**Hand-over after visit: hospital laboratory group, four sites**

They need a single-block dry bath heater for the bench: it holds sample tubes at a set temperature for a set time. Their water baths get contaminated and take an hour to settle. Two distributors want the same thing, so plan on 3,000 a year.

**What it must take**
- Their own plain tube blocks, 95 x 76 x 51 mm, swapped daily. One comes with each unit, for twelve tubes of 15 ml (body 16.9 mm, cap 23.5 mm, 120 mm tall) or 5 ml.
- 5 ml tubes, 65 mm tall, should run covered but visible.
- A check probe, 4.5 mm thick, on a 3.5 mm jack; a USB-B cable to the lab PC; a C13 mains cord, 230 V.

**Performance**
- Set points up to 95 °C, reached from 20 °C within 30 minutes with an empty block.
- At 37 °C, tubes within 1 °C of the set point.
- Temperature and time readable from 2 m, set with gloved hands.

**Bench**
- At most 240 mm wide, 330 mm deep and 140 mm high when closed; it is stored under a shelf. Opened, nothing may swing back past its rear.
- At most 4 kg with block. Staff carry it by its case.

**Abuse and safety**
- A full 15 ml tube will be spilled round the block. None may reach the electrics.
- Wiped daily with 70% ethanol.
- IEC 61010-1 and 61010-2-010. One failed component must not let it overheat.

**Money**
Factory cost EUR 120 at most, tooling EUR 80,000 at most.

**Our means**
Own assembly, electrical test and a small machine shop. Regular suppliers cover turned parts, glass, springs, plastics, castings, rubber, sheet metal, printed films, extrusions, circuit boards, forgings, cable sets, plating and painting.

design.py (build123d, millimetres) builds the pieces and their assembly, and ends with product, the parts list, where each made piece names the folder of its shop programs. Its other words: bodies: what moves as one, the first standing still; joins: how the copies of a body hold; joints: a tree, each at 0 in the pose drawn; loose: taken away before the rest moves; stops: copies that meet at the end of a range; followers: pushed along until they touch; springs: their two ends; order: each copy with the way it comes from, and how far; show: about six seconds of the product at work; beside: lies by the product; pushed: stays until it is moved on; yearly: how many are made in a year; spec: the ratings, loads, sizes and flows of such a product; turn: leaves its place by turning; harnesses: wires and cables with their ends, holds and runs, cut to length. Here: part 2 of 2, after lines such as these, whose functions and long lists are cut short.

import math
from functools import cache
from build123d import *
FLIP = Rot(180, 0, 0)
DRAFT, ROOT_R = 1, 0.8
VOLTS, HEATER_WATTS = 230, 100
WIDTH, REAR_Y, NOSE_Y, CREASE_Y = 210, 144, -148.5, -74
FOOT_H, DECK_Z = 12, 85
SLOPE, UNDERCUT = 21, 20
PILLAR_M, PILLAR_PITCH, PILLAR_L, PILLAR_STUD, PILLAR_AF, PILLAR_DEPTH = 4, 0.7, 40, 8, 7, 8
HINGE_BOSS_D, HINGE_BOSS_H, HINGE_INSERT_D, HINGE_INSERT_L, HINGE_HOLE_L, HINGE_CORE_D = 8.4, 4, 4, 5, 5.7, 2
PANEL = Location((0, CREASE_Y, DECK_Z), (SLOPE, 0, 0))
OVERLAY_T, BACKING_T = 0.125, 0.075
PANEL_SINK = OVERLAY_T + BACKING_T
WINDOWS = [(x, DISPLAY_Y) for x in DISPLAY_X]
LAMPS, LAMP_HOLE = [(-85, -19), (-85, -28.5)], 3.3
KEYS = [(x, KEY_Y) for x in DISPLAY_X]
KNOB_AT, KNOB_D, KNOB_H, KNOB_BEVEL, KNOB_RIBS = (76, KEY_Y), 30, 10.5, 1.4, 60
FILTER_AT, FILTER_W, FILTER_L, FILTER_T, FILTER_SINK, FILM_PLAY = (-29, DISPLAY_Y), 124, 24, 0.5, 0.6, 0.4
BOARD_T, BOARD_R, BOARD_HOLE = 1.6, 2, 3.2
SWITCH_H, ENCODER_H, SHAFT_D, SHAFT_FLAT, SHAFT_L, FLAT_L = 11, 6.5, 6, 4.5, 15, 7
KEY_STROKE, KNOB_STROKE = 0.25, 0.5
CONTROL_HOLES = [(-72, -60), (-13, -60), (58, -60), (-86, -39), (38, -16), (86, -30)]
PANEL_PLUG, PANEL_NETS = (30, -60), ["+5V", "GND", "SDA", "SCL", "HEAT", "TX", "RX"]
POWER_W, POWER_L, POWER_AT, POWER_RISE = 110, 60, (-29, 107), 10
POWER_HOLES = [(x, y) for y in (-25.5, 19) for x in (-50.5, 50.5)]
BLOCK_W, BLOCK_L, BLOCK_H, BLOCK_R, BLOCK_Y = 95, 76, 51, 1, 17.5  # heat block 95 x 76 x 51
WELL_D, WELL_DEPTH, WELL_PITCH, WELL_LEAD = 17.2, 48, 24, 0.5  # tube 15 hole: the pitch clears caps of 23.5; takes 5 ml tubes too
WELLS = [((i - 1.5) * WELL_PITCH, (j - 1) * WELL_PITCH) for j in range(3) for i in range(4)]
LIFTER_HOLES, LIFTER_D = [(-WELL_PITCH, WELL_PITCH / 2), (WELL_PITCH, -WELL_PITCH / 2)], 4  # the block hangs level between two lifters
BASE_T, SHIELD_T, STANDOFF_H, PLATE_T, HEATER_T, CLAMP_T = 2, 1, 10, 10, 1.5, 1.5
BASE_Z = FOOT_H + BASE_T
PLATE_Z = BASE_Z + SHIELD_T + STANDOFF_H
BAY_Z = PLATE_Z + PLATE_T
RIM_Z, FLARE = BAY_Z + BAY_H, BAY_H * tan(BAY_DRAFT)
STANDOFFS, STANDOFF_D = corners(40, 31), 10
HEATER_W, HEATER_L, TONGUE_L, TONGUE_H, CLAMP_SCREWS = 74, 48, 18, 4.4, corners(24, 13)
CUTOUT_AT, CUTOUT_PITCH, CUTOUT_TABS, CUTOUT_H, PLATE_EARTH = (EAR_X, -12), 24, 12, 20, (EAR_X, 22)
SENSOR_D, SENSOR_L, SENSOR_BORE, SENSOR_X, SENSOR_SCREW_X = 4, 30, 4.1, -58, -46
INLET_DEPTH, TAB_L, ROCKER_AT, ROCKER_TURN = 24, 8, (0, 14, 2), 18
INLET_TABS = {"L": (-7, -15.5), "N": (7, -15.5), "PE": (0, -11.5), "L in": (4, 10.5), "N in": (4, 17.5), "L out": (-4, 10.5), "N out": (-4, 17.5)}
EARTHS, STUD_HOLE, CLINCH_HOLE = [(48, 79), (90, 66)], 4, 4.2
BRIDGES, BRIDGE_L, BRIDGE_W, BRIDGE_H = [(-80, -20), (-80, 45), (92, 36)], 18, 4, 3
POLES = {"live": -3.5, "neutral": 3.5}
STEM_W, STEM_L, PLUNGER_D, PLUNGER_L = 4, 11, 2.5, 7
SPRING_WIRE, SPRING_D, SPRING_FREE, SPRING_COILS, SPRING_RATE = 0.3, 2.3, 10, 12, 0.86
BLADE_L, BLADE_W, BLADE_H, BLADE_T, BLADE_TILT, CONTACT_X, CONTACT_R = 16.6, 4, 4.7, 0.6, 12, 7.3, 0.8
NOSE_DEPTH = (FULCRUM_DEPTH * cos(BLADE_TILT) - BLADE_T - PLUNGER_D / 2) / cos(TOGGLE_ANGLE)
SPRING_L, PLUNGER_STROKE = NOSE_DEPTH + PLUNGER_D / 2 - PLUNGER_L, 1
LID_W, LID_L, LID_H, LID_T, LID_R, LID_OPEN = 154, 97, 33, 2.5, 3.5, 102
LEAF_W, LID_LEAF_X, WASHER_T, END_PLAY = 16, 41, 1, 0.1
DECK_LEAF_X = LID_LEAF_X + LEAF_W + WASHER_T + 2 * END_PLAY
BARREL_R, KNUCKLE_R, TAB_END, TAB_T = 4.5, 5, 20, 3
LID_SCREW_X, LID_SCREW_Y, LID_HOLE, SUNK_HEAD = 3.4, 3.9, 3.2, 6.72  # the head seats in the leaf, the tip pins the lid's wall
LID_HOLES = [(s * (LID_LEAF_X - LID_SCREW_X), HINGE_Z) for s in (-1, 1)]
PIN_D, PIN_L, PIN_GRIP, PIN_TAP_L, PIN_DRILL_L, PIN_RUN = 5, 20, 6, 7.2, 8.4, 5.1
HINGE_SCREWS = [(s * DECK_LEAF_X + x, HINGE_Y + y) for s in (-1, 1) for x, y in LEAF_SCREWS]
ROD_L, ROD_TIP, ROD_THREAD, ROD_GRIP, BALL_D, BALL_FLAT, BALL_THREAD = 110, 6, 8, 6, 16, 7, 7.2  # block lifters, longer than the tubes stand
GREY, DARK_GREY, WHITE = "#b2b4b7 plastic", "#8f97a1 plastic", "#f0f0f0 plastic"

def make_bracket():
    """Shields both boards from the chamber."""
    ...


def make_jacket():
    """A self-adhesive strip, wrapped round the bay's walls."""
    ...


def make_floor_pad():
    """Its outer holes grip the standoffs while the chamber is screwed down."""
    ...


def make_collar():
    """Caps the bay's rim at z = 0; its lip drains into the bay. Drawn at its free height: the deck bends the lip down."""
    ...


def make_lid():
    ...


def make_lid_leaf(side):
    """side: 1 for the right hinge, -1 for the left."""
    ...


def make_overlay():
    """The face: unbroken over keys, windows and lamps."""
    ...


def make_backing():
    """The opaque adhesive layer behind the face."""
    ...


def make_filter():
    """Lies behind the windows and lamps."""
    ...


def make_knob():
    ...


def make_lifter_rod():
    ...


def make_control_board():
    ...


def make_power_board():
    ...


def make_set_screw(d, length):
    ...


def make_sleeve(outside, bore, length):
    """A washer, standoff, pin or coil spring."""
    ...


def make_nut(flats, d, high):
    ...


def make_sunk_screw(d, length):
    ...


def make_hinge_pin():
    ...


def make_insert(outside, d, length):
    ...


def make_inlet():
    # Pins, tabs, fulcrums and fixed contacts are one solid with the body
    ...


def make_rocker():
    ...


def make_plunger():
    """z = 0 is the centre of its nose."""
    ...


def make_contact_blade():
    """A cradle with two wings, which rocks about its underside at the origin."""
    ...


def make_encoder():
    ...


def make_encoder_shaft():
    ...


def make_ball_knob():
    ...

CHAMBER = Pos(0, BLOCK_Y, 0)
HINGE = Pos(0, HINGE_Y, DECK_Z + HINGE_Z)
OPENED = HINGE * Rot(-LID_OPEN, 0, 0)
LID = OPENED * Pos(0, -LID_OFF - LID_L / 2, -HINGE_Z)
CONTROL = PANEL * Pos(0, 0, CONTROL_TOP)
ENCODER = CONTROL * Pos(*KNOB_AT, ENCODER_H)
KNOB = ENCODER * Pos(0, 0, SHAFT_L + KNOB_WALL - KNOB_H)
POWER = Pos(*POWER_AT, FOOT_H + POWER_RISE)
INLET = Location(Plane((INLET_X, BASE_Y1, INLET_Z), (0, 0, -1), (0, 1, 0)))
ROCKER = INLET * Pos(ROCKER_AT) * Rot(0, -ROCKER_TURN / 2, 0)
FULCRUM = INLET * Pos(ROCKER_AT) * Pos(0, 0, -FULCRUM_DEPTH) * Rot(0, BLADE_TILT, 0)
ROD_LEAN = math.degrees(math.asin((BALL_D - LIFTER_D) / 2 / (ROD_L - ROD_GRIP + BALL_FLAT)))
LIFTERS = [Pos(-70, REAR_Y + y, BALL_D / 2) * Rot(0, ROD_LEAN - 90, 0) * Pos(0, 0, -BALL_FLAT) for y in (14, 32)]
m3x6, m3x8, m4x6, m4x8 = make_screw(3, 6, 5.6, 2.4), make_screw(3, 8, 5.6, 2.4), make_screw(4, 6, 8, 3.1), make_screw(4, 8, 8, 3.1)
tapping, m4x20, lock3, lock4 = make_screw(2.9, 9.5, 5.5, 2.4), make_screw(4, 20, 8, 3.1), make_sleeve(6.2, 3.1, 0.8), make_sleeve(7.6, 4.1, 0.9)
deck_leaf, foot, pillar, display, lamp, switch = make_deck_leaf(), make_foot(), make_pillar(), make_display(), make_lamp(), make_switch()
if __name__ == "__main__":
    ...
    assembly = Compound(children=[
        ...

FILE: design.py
        CHAMBER * Pos(*PLATE_EARTH, BAY_Z + 0.8) * lock4,  # Earth washer-1
        CHAMBER * Pos(*PLATE_EARTH, BAY_Z + 1.7) * m4x6,  # Earth screw-1
        CHAMBER * Pos(SENSOR_X, 0, PLATE_Z + PLATE_T / 2) * Rot(0, 90, 0) * make_sleeve(SENSOR_D, 0, SENSOR_L),  # Sensor-1
        CHAMBER * Pos(SENSOR_SCREW_X, 0, PLATE_Z) * FLIP * make_set_screw(3, 3),  # Sensor screw-1
        CHAMBER * Pos(0, 0, BASE_Z) * make_bracket(),  # Bracket-1
        *[CHAMBER * Pos(x, y, BASE_Z + SHIELD_T) * make_sleeve(STANDOFF_D, 4.3, STANDOFF_H) for x, y in STANDOFFS],  # Ceramic standoff
        *[CHAMBER * Pos(x, y, FOOT_H - 0.9) * lock4 for x, y in STANDOFFS],  # Chamber washer
        *[CHAMBER * Pos(x, y, FOOT_H - 0.9) * FLIP * m4x20 for x, y in STANDOFFS],  # Chamber screw
        CHAMBER * Pos(0, 0, BASE_Z + SHIELD_T) * make_floor_pad(),  # Floor pad-1
        CHAMBER * Pos(0, 0, PLATE_Z) * make_jacket(),  # Jacket-1
        CHAMBER * Pos(0, 0, RIM_Z) * make_collar(),  # Collar-1
        POWER * make_power_board(),  # Power board-1
        *[POWER * Pos(x, y, -POWER_RISE) * make_sleeve(4.2, 3, POWER_RISE) for x, y in POWER_HOLES],  # Board standoff
        *[POWER * Pos(x, y, BOARD_T) * m3x6 for x, y in POWER_HOLES],  # Board screw
        INLET * make_inlet(),  # Mains inlet-1
        ROCKER * make_rocker(),  # Rocker-1
        *[ROCKER * Pos(0, y, -SPRING_L) * make_sleeve(SPRING_D, SPRING_D - 2 * SPRING_WIRE, SPRING_L) for y in POLES.values()],  # Rocker spring
        *[ROCKER * Pos(0, y, -NOSE_DEPTH) * make_plunger() for y in POLES.values()],  # Rocker plunger
        *[FULCRUM * Pos(0, y) * make_contact_blade() for y in POLES.values()],  # Contact blade
        *[Pos(x, y, FOOT_H) * make_sleeve(4, 0, 10) for x, y in EARTHS],  # Earth stud
        *[Pos(x, y, BASE_Z + 0.8) * lock4 for x, y in EARTHS],  # Earth washer
        *[Pos(x, y, BASE_Z + 1.7) * make_nut(7, 4, 3.2) for x, y in EARTHS],  # Earth nut
        CONTROL * Pos(0, 0, -BOARD_T) * make_control_board(),  # Control board-1
        *[CONTROL * Pos(x, y, -BOARD_T) * FLIP * tapping for x, y in CONTROL_HOLES],  # Panel screw
        *[CONTROL * Pos(x, y) * display for x, y in WINDOWS],  # LED display
        *[CONTROL * Pos(x, y) * lamp for x, y in LAMPS],  # Status lamp
        *[CONTROL * Pos(x, y) * switch for x, y in KEYS],  # Key switch
        *[CONTROL * Pos(x, y, 2.7) * make_sleeve(3.5, 0, SWITCH_H - 2.7) for x, y in KEYS],  # Key button
        ENCODER * make_encoder(),  # Encoder-1
        ENCODER * make_encoder_shaft(),  # Encoder shaft-1
        KNOB * make_knob(),  # Knob-1
        PANEL * Pos(*FILTER_AT, -PANEL_SINK - FILTER_T) * make_filter(),  # Display filter-1
        PANEL * Pos(0, 0, -PANEL_SINK) * make_backing(),  # Overlay backing-1
        PANEL * Pos(0, 0, -OVERLAY_T) * make_overlay(),  # Overlay-1
        LID * make_lid(),  # Lid-1
        OPENED * Pos(-LID_LEAF_X, 0) * make_lid_leaf(-1),  # Left lid leaf-1
        OPENED * Pos(LID_LEAF_X, 0) * make_lid_leaf(1),  # Right lid leaf-1
        *[OPENED * Pos(x, LID_SCREW_Y) * Rot(-90, 0, 0) * make_sunk_screw(3, 12) for x, _ in LID_HOLES],  # Lid screw
        *[HINGE * Pos(s * (LID_LEAF_X + LEAF_W / 2 - PIN_GRIP), 0) * Rot(0, s * 90, 0) * make_hinge_pin() for s in (-1, 1)],  # Hinge pin
        *[HINGE * Pos(s * (LID_LEAF_X + LEAF_W / 2 + END_PLAY), 0) * Rot(0, s * 90, 0) * make_sleeve(10, 5.3, WASHER_T) for s in (-1, 1)],  # Hinge washer
        *[HINGE * Pos(s * DECK_LEAF_X, 0) * deck_leaf for s in (-1, 1)],  # Deck leaf
        *[Pos(x, y, DECK_Z + TAB_T) * m3x8 for x, y in HINGE_SCREWS],  # Hinge screw
        *[Pos(x, y, DECK_Z) * make_insert(HINGE_INSERT_D, 3, HINGE_INSERT_L) for x, y in HINGE_SCREWS],  # Hinge insert
        *[place * Pos(0, 0, ROD_GRIP - ROD_L) * make_lifter_rod() for place in LIFTERS],  # Lifter rod
        *[place * make_ball_knob() for place in LIFTERS],  # Lifter knob
    ])


def made(folder, material, finish, **more):
    return {"folder": folder, "material": material, "finish": finish, **more}


def bought(name, finish=None, **more):
    return {"bought": name, **({"finish": finish} if finish else {}), **more}


def thread(male, d, pitch, start, end):
    return {"male": male, "d": d, "pitch": pitch, "from": [0, 0, start], "to": [0, 0, end]}


def copies(name, count):
    return [f"{name}-{k + 1}" for k in range(count)]


def point(place, x=0, y=0, z=0):
    return [round(v, 3) for v in (place * Pos(x, y, z)).position]


NORMAL = point(Rot(SLOPE, 0, 0), z=1)
INWARD = [-v for v in NORMAL]
UP_THE_LID, BEHIND_THE_LID = point(Rot(DRAFT - LID_OPEN, 0, 0), z=1), point(Rot(-LID_OPEN, 0, 0), y=1)
UP_THE_STEM = point(Rot(ROCKER_TURN / 2, 0, 0), y=1)
ABOVE, BELOW, LEFT, RIGHT, FRONT, BEHIND = [0, 0, 1], [0, 0, -1], [-1, 0, 0], [1, 0, 0], [0, -1, 0], [0, 1, 0]
INLET_UNIT = ("IEC C14 inlet with fuse and two-pole rocker switch, 10 A, snap-in, 2 mm; "  # its drawer holds a 5 x 20 fuse, T 1.6 A, which isn't drawn
              f"each pole with a compression spring, wire {SPRING_WIRE}, outer {SPRING_D}, free length {SPRING_FREE} mm, {SPRING_COILS} active coils, {SPRING_RATE} N/mm")
ENCODER_UNIT = "rotary encoder EC11, 20 detents of 10 N mm, 6 mm flatted shaft, push switch 5 N"
SWITCH_UNIT = "tactile switch 6 x 6 x 11, 1.6 N"
LOCK_M3 = bought("spring lock washer M3, DIN 127 B, 3.1 x 6.2 x 0.8", "zinc steel", material="zinc steel", grams=0.1)
LOCK_M4 = bought("spring lock washer M4, DIN 127 B, 4.1 x 7.6 x 0.9", "zinc steel", material="zinc steel", grams=0.2)


def put(names, way, travel):
    return {"put": [names] if isinstance(names, str) else names, "from": way, "travel": travel}


def plug(board, ref, **more):
    return {"board": f"{board} board-1", "ref": ref, **more}


def terminals(on, by, out, pins):
    return {"on": on, "by": by, "out": out, "pins": pins, "at": [sum(v) / len(pins) for v in zip(*pins.values())]}


def inlet_tabs(*names):
    return terminals("Mains inlet-1", "spade 4.8", FRONT, {name.split()[0]: point(INLET, *INLET_TABS[name], -INLET_DEPTH - TAB_L) for name in names})


def ring(on, at, out):
    return {"on": on, "by": "ring M4", "at": at, "out": out, "row": ABOVE}


def tie(bridge, radius):
    return {"tie": "Base-1", "at": [*BRIDGES[bridge], BASE_Z + BRIDGE_H + radius], "along": BEHIND}


AMPS, EARTH_WIRE = 0.5, "0.75 mm2 green-yellow silicone"
HARNESSES = [
    {"name": "Inlet links", "after": "Board screw-1", "ends": {"inlet": inlet_tabs("L", "N"), "switch": inlet_tabs("L in", "N in")}, "runs": [["inlet", 45, "switch"]],
     "wires": [["L fused", "inlet.L", "switch.L", "0.75 mm2 brown", AMPS], ["N inlet", "inlet.N", "switch.N", "0.75 mm2 blue", AMPS]]},
    {"name": "Mains", "after": "Board screw-1", "ends": {"switch": inlet_tabs("L out", "N out"), "board": plug("Power", "J1", keyed="white housing")},
     "runs": [["switch", 65, [28, 84, 52], "board"]],
     "wires": [["L", "switch.L", "board.1", "0.75 mm2 brown", AMPS], ["N", "switch.N", "board.2", "0.75 mm2 blue", AMPS]]},
    {"name": "Earth", "after": "Board screw-1", "ends": {"inlet": inlet_tabs("PE"), "stud": ring("Earth stud-1", [*EARTHS[0], BASE_Z], RIGHT)},
     "runs": [["inlet", 65, [78, 76, 26], "stud"]], "wires": [["PE", "inlet.PE", "stud.1", EARTH_WIRE]]},
    {"name": "Plate earth", "after": "Board screw-1",
     "ends": {"stud": ring("Earth stud-2", [*EARTHS[1], BASE_Z], LEFT), "plate": ring("Heating plate-1", point(CHAMBER, *PLATE_EARTH, BAY_Z), BEHIND)},
     "runs": [["stud", 40, "plate"]], "wires": [["PE", "stud.1", "plate.1", EARTH_WIRE]]},
    {"name": "Heater", "after": "Board screw-1",
     "ends": {"board": plug("Power", "J2", keyed="red housing"),
              "cutout": terminals("Thermal cut-out-1", "spade 6.3", ABOVE, {pin: point(CHAMBER * Pos(*CUTOUT_AT), 0, s * CUTOUT_TABS / 2, BAY_Z + CUTOUT_H) for pin, s in (("1", 1), ("2", -1))}),
              "heater": terminals("Heater-1", "lead", RIGHT, {pin: point(CHAMBER, HEATER_W / 2 + TONGUE_L, y, PLATE_Z - TONGUE_H / 2) for pin, y in (("1", -4), ("2", 4))})},
     "holds": {"tie": tie(2, 2), "fork": {"at": [92, 15, 20], "along": FRONT}},
     "runs": [{"via": ["board", 145, [45, 98, 62], [90, 66, 42], "tie", 22, "fork"], "cover": "sleeve"}, ["fork", 38, "heater"], ["fork", 75, [93, 2, 55], "cutout"]],
     "wires": [["L_HEATER", "board.1", "cutout.1", "0.5 mm2 brown silicone", AMPS], ["L guarded", "cutout.2", "heater.1", "0.5 mm2 brown silicone", AMPS],
               ["N", "heater.2", "board.2", "0.5 mm2 blue silicone", AMPS]]},
    {"name": "Signals", "after": "Board screw-1",
     "ends": {"power": plug("Power", "J3"), "panel": plug("Control", "J1"), "input": plug("Power", "J4"),
              "sensor": terminals("Sensor-1", "lead", LEFT, {pin: point(CHAMBER, SENSOR_X, y, PLATE_Z + PLATE_T / 2) for pin, y in (("1", -0.7), ("2", 0.7))})},
     "holds": {"front": tie(0, 1.7), "rear": tie(1, 1.9)},
     "runs": [["power", 70, [-70, 74, 42], "rear", 68, "front"], {"via": ["front", 210, [-60, -96, 22], "panel"], "cover": "ties"},
              ["input", 85, [-84, 82, 42], "rear"], ["rear", 50, "sensor"]],
     "wires": [*[[net, f"power.{pin}", f"panel.{pin}", f"AWG26 {colour}", 0.25 if pin < 3 else 0.01]
                 for pin, (net, colour) in enumerate(zip(PANEL_NETS, ("red", "black", "white", "yellow", "orange", "grey", "violet")), 1)],
               ["SENSOR", "sensor.1", "input.1", "AWG26 red PTFE", 0.001], ["GND", "sensor.2", "input.2", "AWG26 white PTFE", 0.001]]}]


def act(name, joint, grip, at, curve, by=(), source="worked"):
    return {"act": name, "joint": joint, "from": curve[0][0], "to": curve[-1][0], "grip": grip, "at": at, "hold": "Housing-1", "by": list(by), "curve": curve, "source": source}


def mate(name, what, hold, at, curve, by=(), source="worked"):
    return {"act": name, "mate": what, "from": curve[0][0], "to": curve[-1][0], "at": at, "hold": hold, "by": list(by), "curve": curve, "source": source}


BLOCK_TOP = CHAMBER * Pos(0, 0, BAY_Z + BLOCK_H)
LID_GRIP = point(LID, LID_W / 2 - 1.5, 1.5 - LID_L / 2, 20)
ACTS = [
    mate("plug in the cord", "C13", "Housing-1", point(INLET, *INLET_TABS["PE"]), [[0, 0], [5, 12], [8, 35], [16, 30]], ["the bought cord's contact springs"], "usual"),
    act("open lid", "lid", "Lid-1", LID_GRIP, [[LID_OPEN, 0.5], [66, 0.3], [30, 0], [0, -0.25]]),
    mate("screw in a lifter", "M4 lifter", "Block-1", point(BLOCK_TOP, *LIFTER_HOLES[0]), [[0, 5], [3040, 5], [3060, 200]], ["the rod's thread, up to its run-out"], "usual"),
    act("lift", "block", "Block-1", point(BLOCK_TOP), [[0, 0], [0.1, 7], [BLOCK_H + 10, 7]]),
    act("switch on", "mains", "Rocker-1", point(ROCKER, 7, 0, 2.9), [[0, 0], [0.2, 5.5], [7.2, 4.5], [9, 1.9], [10.8, -0.5], [17.8, -1.5], [ROCKER_TURN, 0]],
        [*copies("Rocker spring", 2), *[[f"Rocker plunger-{k}", f"Contact blade-{k}"] for k in (1, 2)]]),
    # The finger meets the overlay, which takes up the play and then bears on the button
    act("key press", "heat key", "Key button-1", point(PANEL, *KEYS[0]), [[0, 0.3], [0.15, 2.6], [0.2, 2], [KEY_STROKE, 3.5]], ["the bought switch's dome", "the film over it"], "usual"),
    act("knob detent", "knob.turn", "Knob-1", point(KNOB, KNOB_D / 2, 0, KNOB_H / 2), [[0, 0], [4.5, 10], [9, 2], [13.5, -6], [18, 0]], ["the bought encoder's detent spring"], "usual"),
    act("push knob to start", "knob.slide", "Knob-1", point(KNOB, z=KNOB_H), [[0, 0], [0.3, 5], [0.45, 3], [KNOB_STROKE, 5]], ["the bought encoder's dome"], "usual"),
    act("shut lid", "lid", "Lid-1", LID_GRIP, [[0, 0.25], [30, 0], [66, -0.3], [LID_OPEN, -0.5]]),
    mate("tube from hole", "tube 15", "Block-1", point(BLOCK_TOP, *WELLS[0]), [[0, 0], [0.1, 0.2], [WELL_DEPTH, 0.2]])]

product = {
    "name": "Single-block dry bath heater",
    "yearly": 3000,
    "pieces": {
        "Housing": made("housing", "PC V0", GREY),
        "Base": made("base", "galvanised steel DX51D", "zinc steel"),
        "Block": made("block", "aluminium 6061-T6", "aluminium"),
        "Heating plate": made("heating_plate", "aluminium A356", "aluminium"),
        "Clamp plate": made("clamp_plate", "galvanised steel DX51D", "zinc steel"),
        "Bracket": made("bracket", "galvanised steel DX51D", "zinc steel"),
        "Jacket": made("jacket", "silicone", "#b5533c rubber"),
        "Floor pad": made("floor_pad", "silicone", "#b5533c rubber"),
        "Collar": made("collar", "silicone", "black rubber"),
        "Lid": made("lid", "PC", "clear"),
        "Deck leaf": made("deck_leaf", "aluminium 6063-T6", "aluminium"),
        "Left lid leaf": made("left_lid_leaf", "aluminium 6063-T6", "aluminium"),
        "Right lid leaf": made("right_lid_leaf", "aluminium 6063-T6", "aluminium"),
        "Overlay": made("overlay", "polyester film", "clear", flexible=True),
        "Overlay backing": made("overlay_backing", "polyester film", WHITE, flexible=True),
        "Display filter": made("display_filter", "PC", "#500608 clear"),
        "Knob": made("knob", "ABS", DARK_GREY),
        "Lifter rod": made("lifter_rod", "stainless steel 304", "stainless steel"),
        "Control board": made("control_board", "FR4", "green"),
        "Power board": made("power_board", "FR4", "green"),
        "Heater": bought("mica heater 230 V 100 W, 74 x 48, with leads", "#b9b09a plastic", material="mica", grams=16),
        # Cut-out and sensor are set in thermal paste, which isn't drawn
        "Thermal cut-out": bought("bimetal thermal cut-out 120 C, manual reset, normally closed, 250 V 10 A", "black plastic", material="phenolic", grams=6),
        "Sensor": bought("Pt1000 temperature sensor, class A, sheath 4 x 30, with leads", "stainless steel", material="stainless steel", grams=3),
        "Ceramic standoff": bought("steatite spacer 10 x 4.3 x 10", "white ceramic", material="ceramic", grams=1.7),
        "Pillar": bought("male-female hexagon standoff M4 x 40 + 8, 7 across flats, brass", "brass", material="brass", grams=14.43,
                         threads=[thread(True, PILLAR_M, PILLAR_PITCH, -1.5 * PILLAR_PITCH, -PILLAR_STUD), thread(False, PILLAR_M, PILLAR_PITCH, PILLAR_L, PILLAR_L - PILLAR_DEPTH)]),
        "Hinge pin": bought("slotted headless screw with shank, DIN 427 M5 x 20, thread-locked", "stainless steel", material="stainless steel", grams=2.8, threads=[thread(True, PIN_D, 0.8, 0, PIN_GRIP)]),
        "Mains inlet": bought(INLET_UNIT, "black plastic", material="pa6", grams=27),
        "Rocker": bought(INLET_UNIT, "red plastic", material="pc", grams=1.5),
        "Rocker plunger": bought(INLET_UNIT, "white plastic", material="pom", grams=0.05),
        "Contact blade": bought(INLET_UNIT, "brass", material="brass", grams=0.5),
        "Rocker spring": bought(INLET_UNIT, "steel", material="spring steel", grams=0.05),
        "LED display": bought("seven-segment LED display, 4 digits, 0.56 inch, red, 0.3 W", "#3a0506 plastic", material="epoxy", grams=8),
        "Status lamp": bought("LED lamp 3 mm, red, on a 5 mm spacer", "#3a0506 plastic", material="epoxy", grams=0.3),
        "Key switch": bought(SWITCH_UNIT, "black plastic", material="pa6", grams=0.25),
        "Key button": bought(SWITCH_UNIT, "black plastic", material="pom", grams=0.1),
        "Encoder": bought(ENCODER_UNIT, "zinc steel", material="zinc steel", grams=4.5),
        "Encoder shaft": bought(ENCODER_UNIT, "aluminium", material="aluminium", grams=1.2),
        "Foot": bought("screw-on rubber foot 20 x 12 with steel washer, M4", "black rubber", material="rubber", grams=4),
        "Lifter knob": bought("ball knob DIN 319 C16, M4, black", "black plastic", material="phenolic plastic", grams=2.8, threads=[thread(False, LIFTER_D, 0.7, 0, BALL_THREAD)]),
        "Spring washer": LOCK_M3, "Cut-out washer": LOCK_M3, "Earth washer": LOCK_M4, "Chamber washer": LOCK_M4,
        "Board standoff": bought("STANDOFF M3x10"), "Earth stud": bought("STUD M4x10"), "Earth nut": bought("ISO4032 M4"),
        "Foot screw": bought("ISO7045 M4x8"), "Case screw": bought("ISO7045 M4x8"), "Chamber screw": bought("ISO7045 M4x20", "stainless steel"), "Earth screw": bought("ISO7045 M4x6"),
        "Clamp screw": bought("ISO7045 M3x10"), "Cut-out screw": bought("ISO7045 M3x6"), "Board screw": bought("ISO7045 M3x6"),
        "Sensor screw": bought("ISO4026 M3x3"), "Panel screw": bought("TAPPING 2.9x9.5"), "Case insert": bought("INSERT M4x8"), "Hinge insert": bought("INSERT M3x5"),
        "Hinge screw": bought("ISO7045 M3x8", "stainless steel"), "Lid screw": bought("ISO10642 M3x12", "stainless steel"), "Hinge washer": bought("NYLON M5"),
    },
    "bodies": {"case": ["Base-1", "Housing-1"], "block": ["Block-1"], "knob": ["Knob-1", "Encoder shaft-1"], "rocker": ["Rocker-1", *copies("Rocker spring", 2)],
               "heat key": ["Key button-1"], "timer key": ["Key button-2"],
               **{f"{pole} plunger": [f"Rocker plunger-{k}"] for k, pole in enumerate(POLES, 1)}, **{f"{pole} blade": [f"Contact blade-{k}"] for k, pole in enumerate(POLES, 1)},
               "lid": ["Lid-1", "Left lid leaf-1", "Right lid leaf-1", *copies("Lid screw", 2), *copies("Hinge pin", 2)]},
    "joins": [*[[c, "Base-1", "press"] for c in copies("Board standoff", 4) + copies("Earth stud", 2)],
              *[[c, "Housing-1", "press"] for c in copies("Case insert", 4) + copies("Hinge insert", 4)],
              *[[c, "Overlay backing-1", "glue"] for c in ("Housing-1", "Overlay-1", "Display filter-1")], ["Jacket-1", "Heating plate-1", "glue"],
              *[[f"Lifter knob-{k}", f"Lifter rod-{k}", "glue"] for k in (1, 2)],  # thread lock
              *[[c, "Control board-1", "solder"] for c in [*copies("LED display", 2), *copies("Status lamp", 2), *copies("Key switch", 2), "Encoder-1"]],
              ["Mains inlet-1", "Base-1", "snap"], ["Knob-1", "Encoder shaft-1", "press"]],
    "joints": [
        {"name": "lid", "type": "hinge", "on": "case", "moves": "lid", "at": point(HINGE), "axis": RIGHT, "range": [0, LID_OPEN]},
        {"name": "block", "type": "slide", "on": "case", "moves": "block", "at": point(CHAMBER, z=BAY_Z), "axis": ABOVE, "range": [0, BLOCK_H + LID_L + 20], "loose": True},
        {"name": "knob", "type": "turn-slide", "on": "case", "moves": "knob", "at": point(ENCODER), "axis": INWARD, "range": {"slide": [0, KNOB_STROKE], "turn": [-360, 360]}},  # it turns without end
        {"name": "mains", "type": "hinge", "on": "case", "moves": "rocker", "at": point(INLET, *ROCKER_AT), "axis": LEFT, "range": [0, ROCKER_TURN]},
        *[{"name": f"{pole} blade", "type": "hinge", "on": "case", "moves": f"{pole} blade", "at": point(FULCRUM, y=y), "axis": RIGHT, "range": [0, 2 * BLADE_TILT]} for pole, y in POLES.items()],
        *[{"name": f"{pole} plunger", "type": "slide", "on": "rocker", "moves": f"{pole} plunger", "at": point(ROCKER, 0, y, -STEM_L), "axis": UP_THE_STEM, "range": [0, PLUNGER_STROKE]} for pole, y in POLES.items()],
        *[{"name": key, "type": "slide", "on": "case", "moves": key, "at": point(PANEL, *at), "axis": INWARD, "range": [0, KEY_STROKE]} for key, at in zip(("heat key", "timer key"), KEYS)]],
    "stops": [{"joint": "lid", "at": 0, "between": ["Lid-1", "Deck leaf-1"]}, {"joint": "lid", "at": LID_OPEN, "between": ["Lid-1", "Housing-1"]},
              {"joint": "block", "at": 0, "between": ["Block-1", "Heating plate-1"]}],
    "followers": [*[{"joint": f"{pole} blade", "between": [f"Contact blade-{k}", "Rocker-1"], "pushed": True} for k, pole in enumerate(POLES, 1)],
                  *[{"joint": f"{pole} plunger", "between": [f"Rocker plunger-{k}", f"Contact blade-{k}"], "toward": -1} for k, pole in enumerate(POLES, 1)]],
    "springs": [{"copy": f"Rocker spring-{k}", "from": ["rocker", point(ROCKER, y=y)], "to": [f"{pole} plunger", point(ROCKER, 0, y, -SPRING_L)]} for k, (pole, y) in enumerate(POLES.items(), 1)],
    "order": [
        put("Heating plate-1", ABOVE, 20), put("Sensor-1", LEFT, 35), put("Sensor screw-1", BELOW, 10),
        put("Thermal cut-out-1", ABOVE, 50), put(copies("Cut-out washer", 2), ABOVE, 25), put(copies("Cut-out screw", 2), ABOVE, 25), put("Jacket-1", ABOVE, 55),
        # The cup stands on its rim until the base is screwed on
        put("Heater-1", BELOW, 10), put("Clamp plate-1", BELOW, 10), put(copies("Spring washer", 4), BELOW, 10), put(copies("Clamp screw", 4), BELOW, 15),
        {"group": "pad", "steps": [put("Floor pad-1", ABOVE, 10), put(copies("Ceramic standoff", 4), ABOVE, 15)]}, put("@pad", BELOW, 15), put("Bracket-1", BELOW, 70),
        {"group": "floor", "steps": [put("Base-1", ABOVE, 20), put(copies("Board standoff", 4) + copies("Earth stud", 2), BELOW, 15), put(copies("Foot", 4), BELOW, 15), put(copies("Foot screw", 4), BELOW, 20)]},
        put("@floor", BELOW, 60), put(copies("Chamber washer", 4), BELOW, 15), put(copies("Chamber screw", 4), BELOW, 25),
        put("Collar-1", ABOVE, 15), put(["Mains inlet-1", "Rocker-1", *copies("Rocker spring", 2), *copies("Rocker plunger", 2), *copies("Contact blade", 2)], BEHIND, 40),
        put("Power board-1", ABOVE, 12), put(copies("Board screw", 4), ABOVE, 12),
        put(copies("Earth washer", 3), ABOVE, 15), put([*copies("Earth nut", 2), "Earth screw-1"], ABOVE, 15),
        {"group": "panel", "steps": [put("Control board-1", NORMAL, 10), put(copies("LED display", 2) + copies("Status lamp", 2), NORMAL, 10),
                                     put(["Key switch-1", "Key button-1"], NORMAL, 10), put(["Key switch-2", "Key button-2"], NORMAL, 10), put(["Encoder-1", "Encoder shaft-1"], NORMAL, 10)]},
        {"group": "top", "steps": [
            put("Housing-1", ABOVE, 20), put(copies("Case insert", 4), INWARD, 15), put(copies("Hinge insert", 4), ABOVE, 10),
            put("@panel", INWARD, 80), put(copies("Panel screw", 6), INWARD, 15), put(copies("Pillar", 4), INWARD, 55),
            put("Display filter-1", NORMAL, 10), put("Overlay backing-1", NORMAL, 15), put("Overlay-1", NORMAL, 15), put("Knob-1", NORMAL, 15)]},
        put("@top", ABOVE, 80), put(copies("Case screw", 4), INWARD, 20), put(copies("Deck leaf", 2), ABOVE, 15), put(copies("Hinge screw", 4), ABOVE, 15),
        {"group": "cover", "steps": [put("Lid-1", ABOVE, 20), put(["Left lid leaf-1", "Right lid leaf-1"], [-v for v in UP_THE_LID], 15), put(copies("Lid screw", 2), BEHIND_THE_LID, 15)]},
        put("@cover", ABOVE, 20), put(copies("Hinge washer", 2), FRONT, 15), put("Hinge pin-1", LEFT, 25), put("Hinge pin-2", RIGHT, 25),
        put("Block-1", ABOVE, 60), put(copies("Lifter rod", 2), ABOVE, 20), put(copies("Lifter knob", 2), point(Rot(0, ROD_LEAN - 90, 0), z=1), 12)],
    "harnesses": HARNESSES,
    "spec": {"volts": VOLTS, "watts": HEATER_WATTS + 3, "hot": {"Heater-1": 140}, "size": [WIDTH, 290, None],
             "grams": 3400,  # with block and lifters
             "mates": [["Block-1", "heat block"], ["Heating plate-1", "block bay"], ["Block-1", "tube 15 hole"]],
             "wetted": ["Block-1", "Heating plate-1", "Collar-1"], "meets": ["water", "ethanol"],  # by spills and cleaning only: the sample stays in its tube
             "range_c": [10, 105], "acts": ACTS},
    "beside": copies("Lifter rod", 2) + copies("Lifter knob", 2),
    "show": [{"move": {"block": BLOCK_H}, "seconds": 0.8}, {"move": {"block": 0}, "seconds": 0.8}, {"move": {"mains": ROCKER_TURN}, "seconds": 0.3}, {"light": True, "seconds": 0.4},
             {"move": {"lid": LID_OPEN}, "seconds": 1.2}, {"move": {"knob.turn": 180}, "seconds": 1}, {"move": {"knob.slide": KNOB_STROKE}, "seconds": 0.2},
             {"move": {"knob.slide": 0}, "seconds": 0.2}, {"move": {"lid": 0}, "seconds": 1.2}],
}
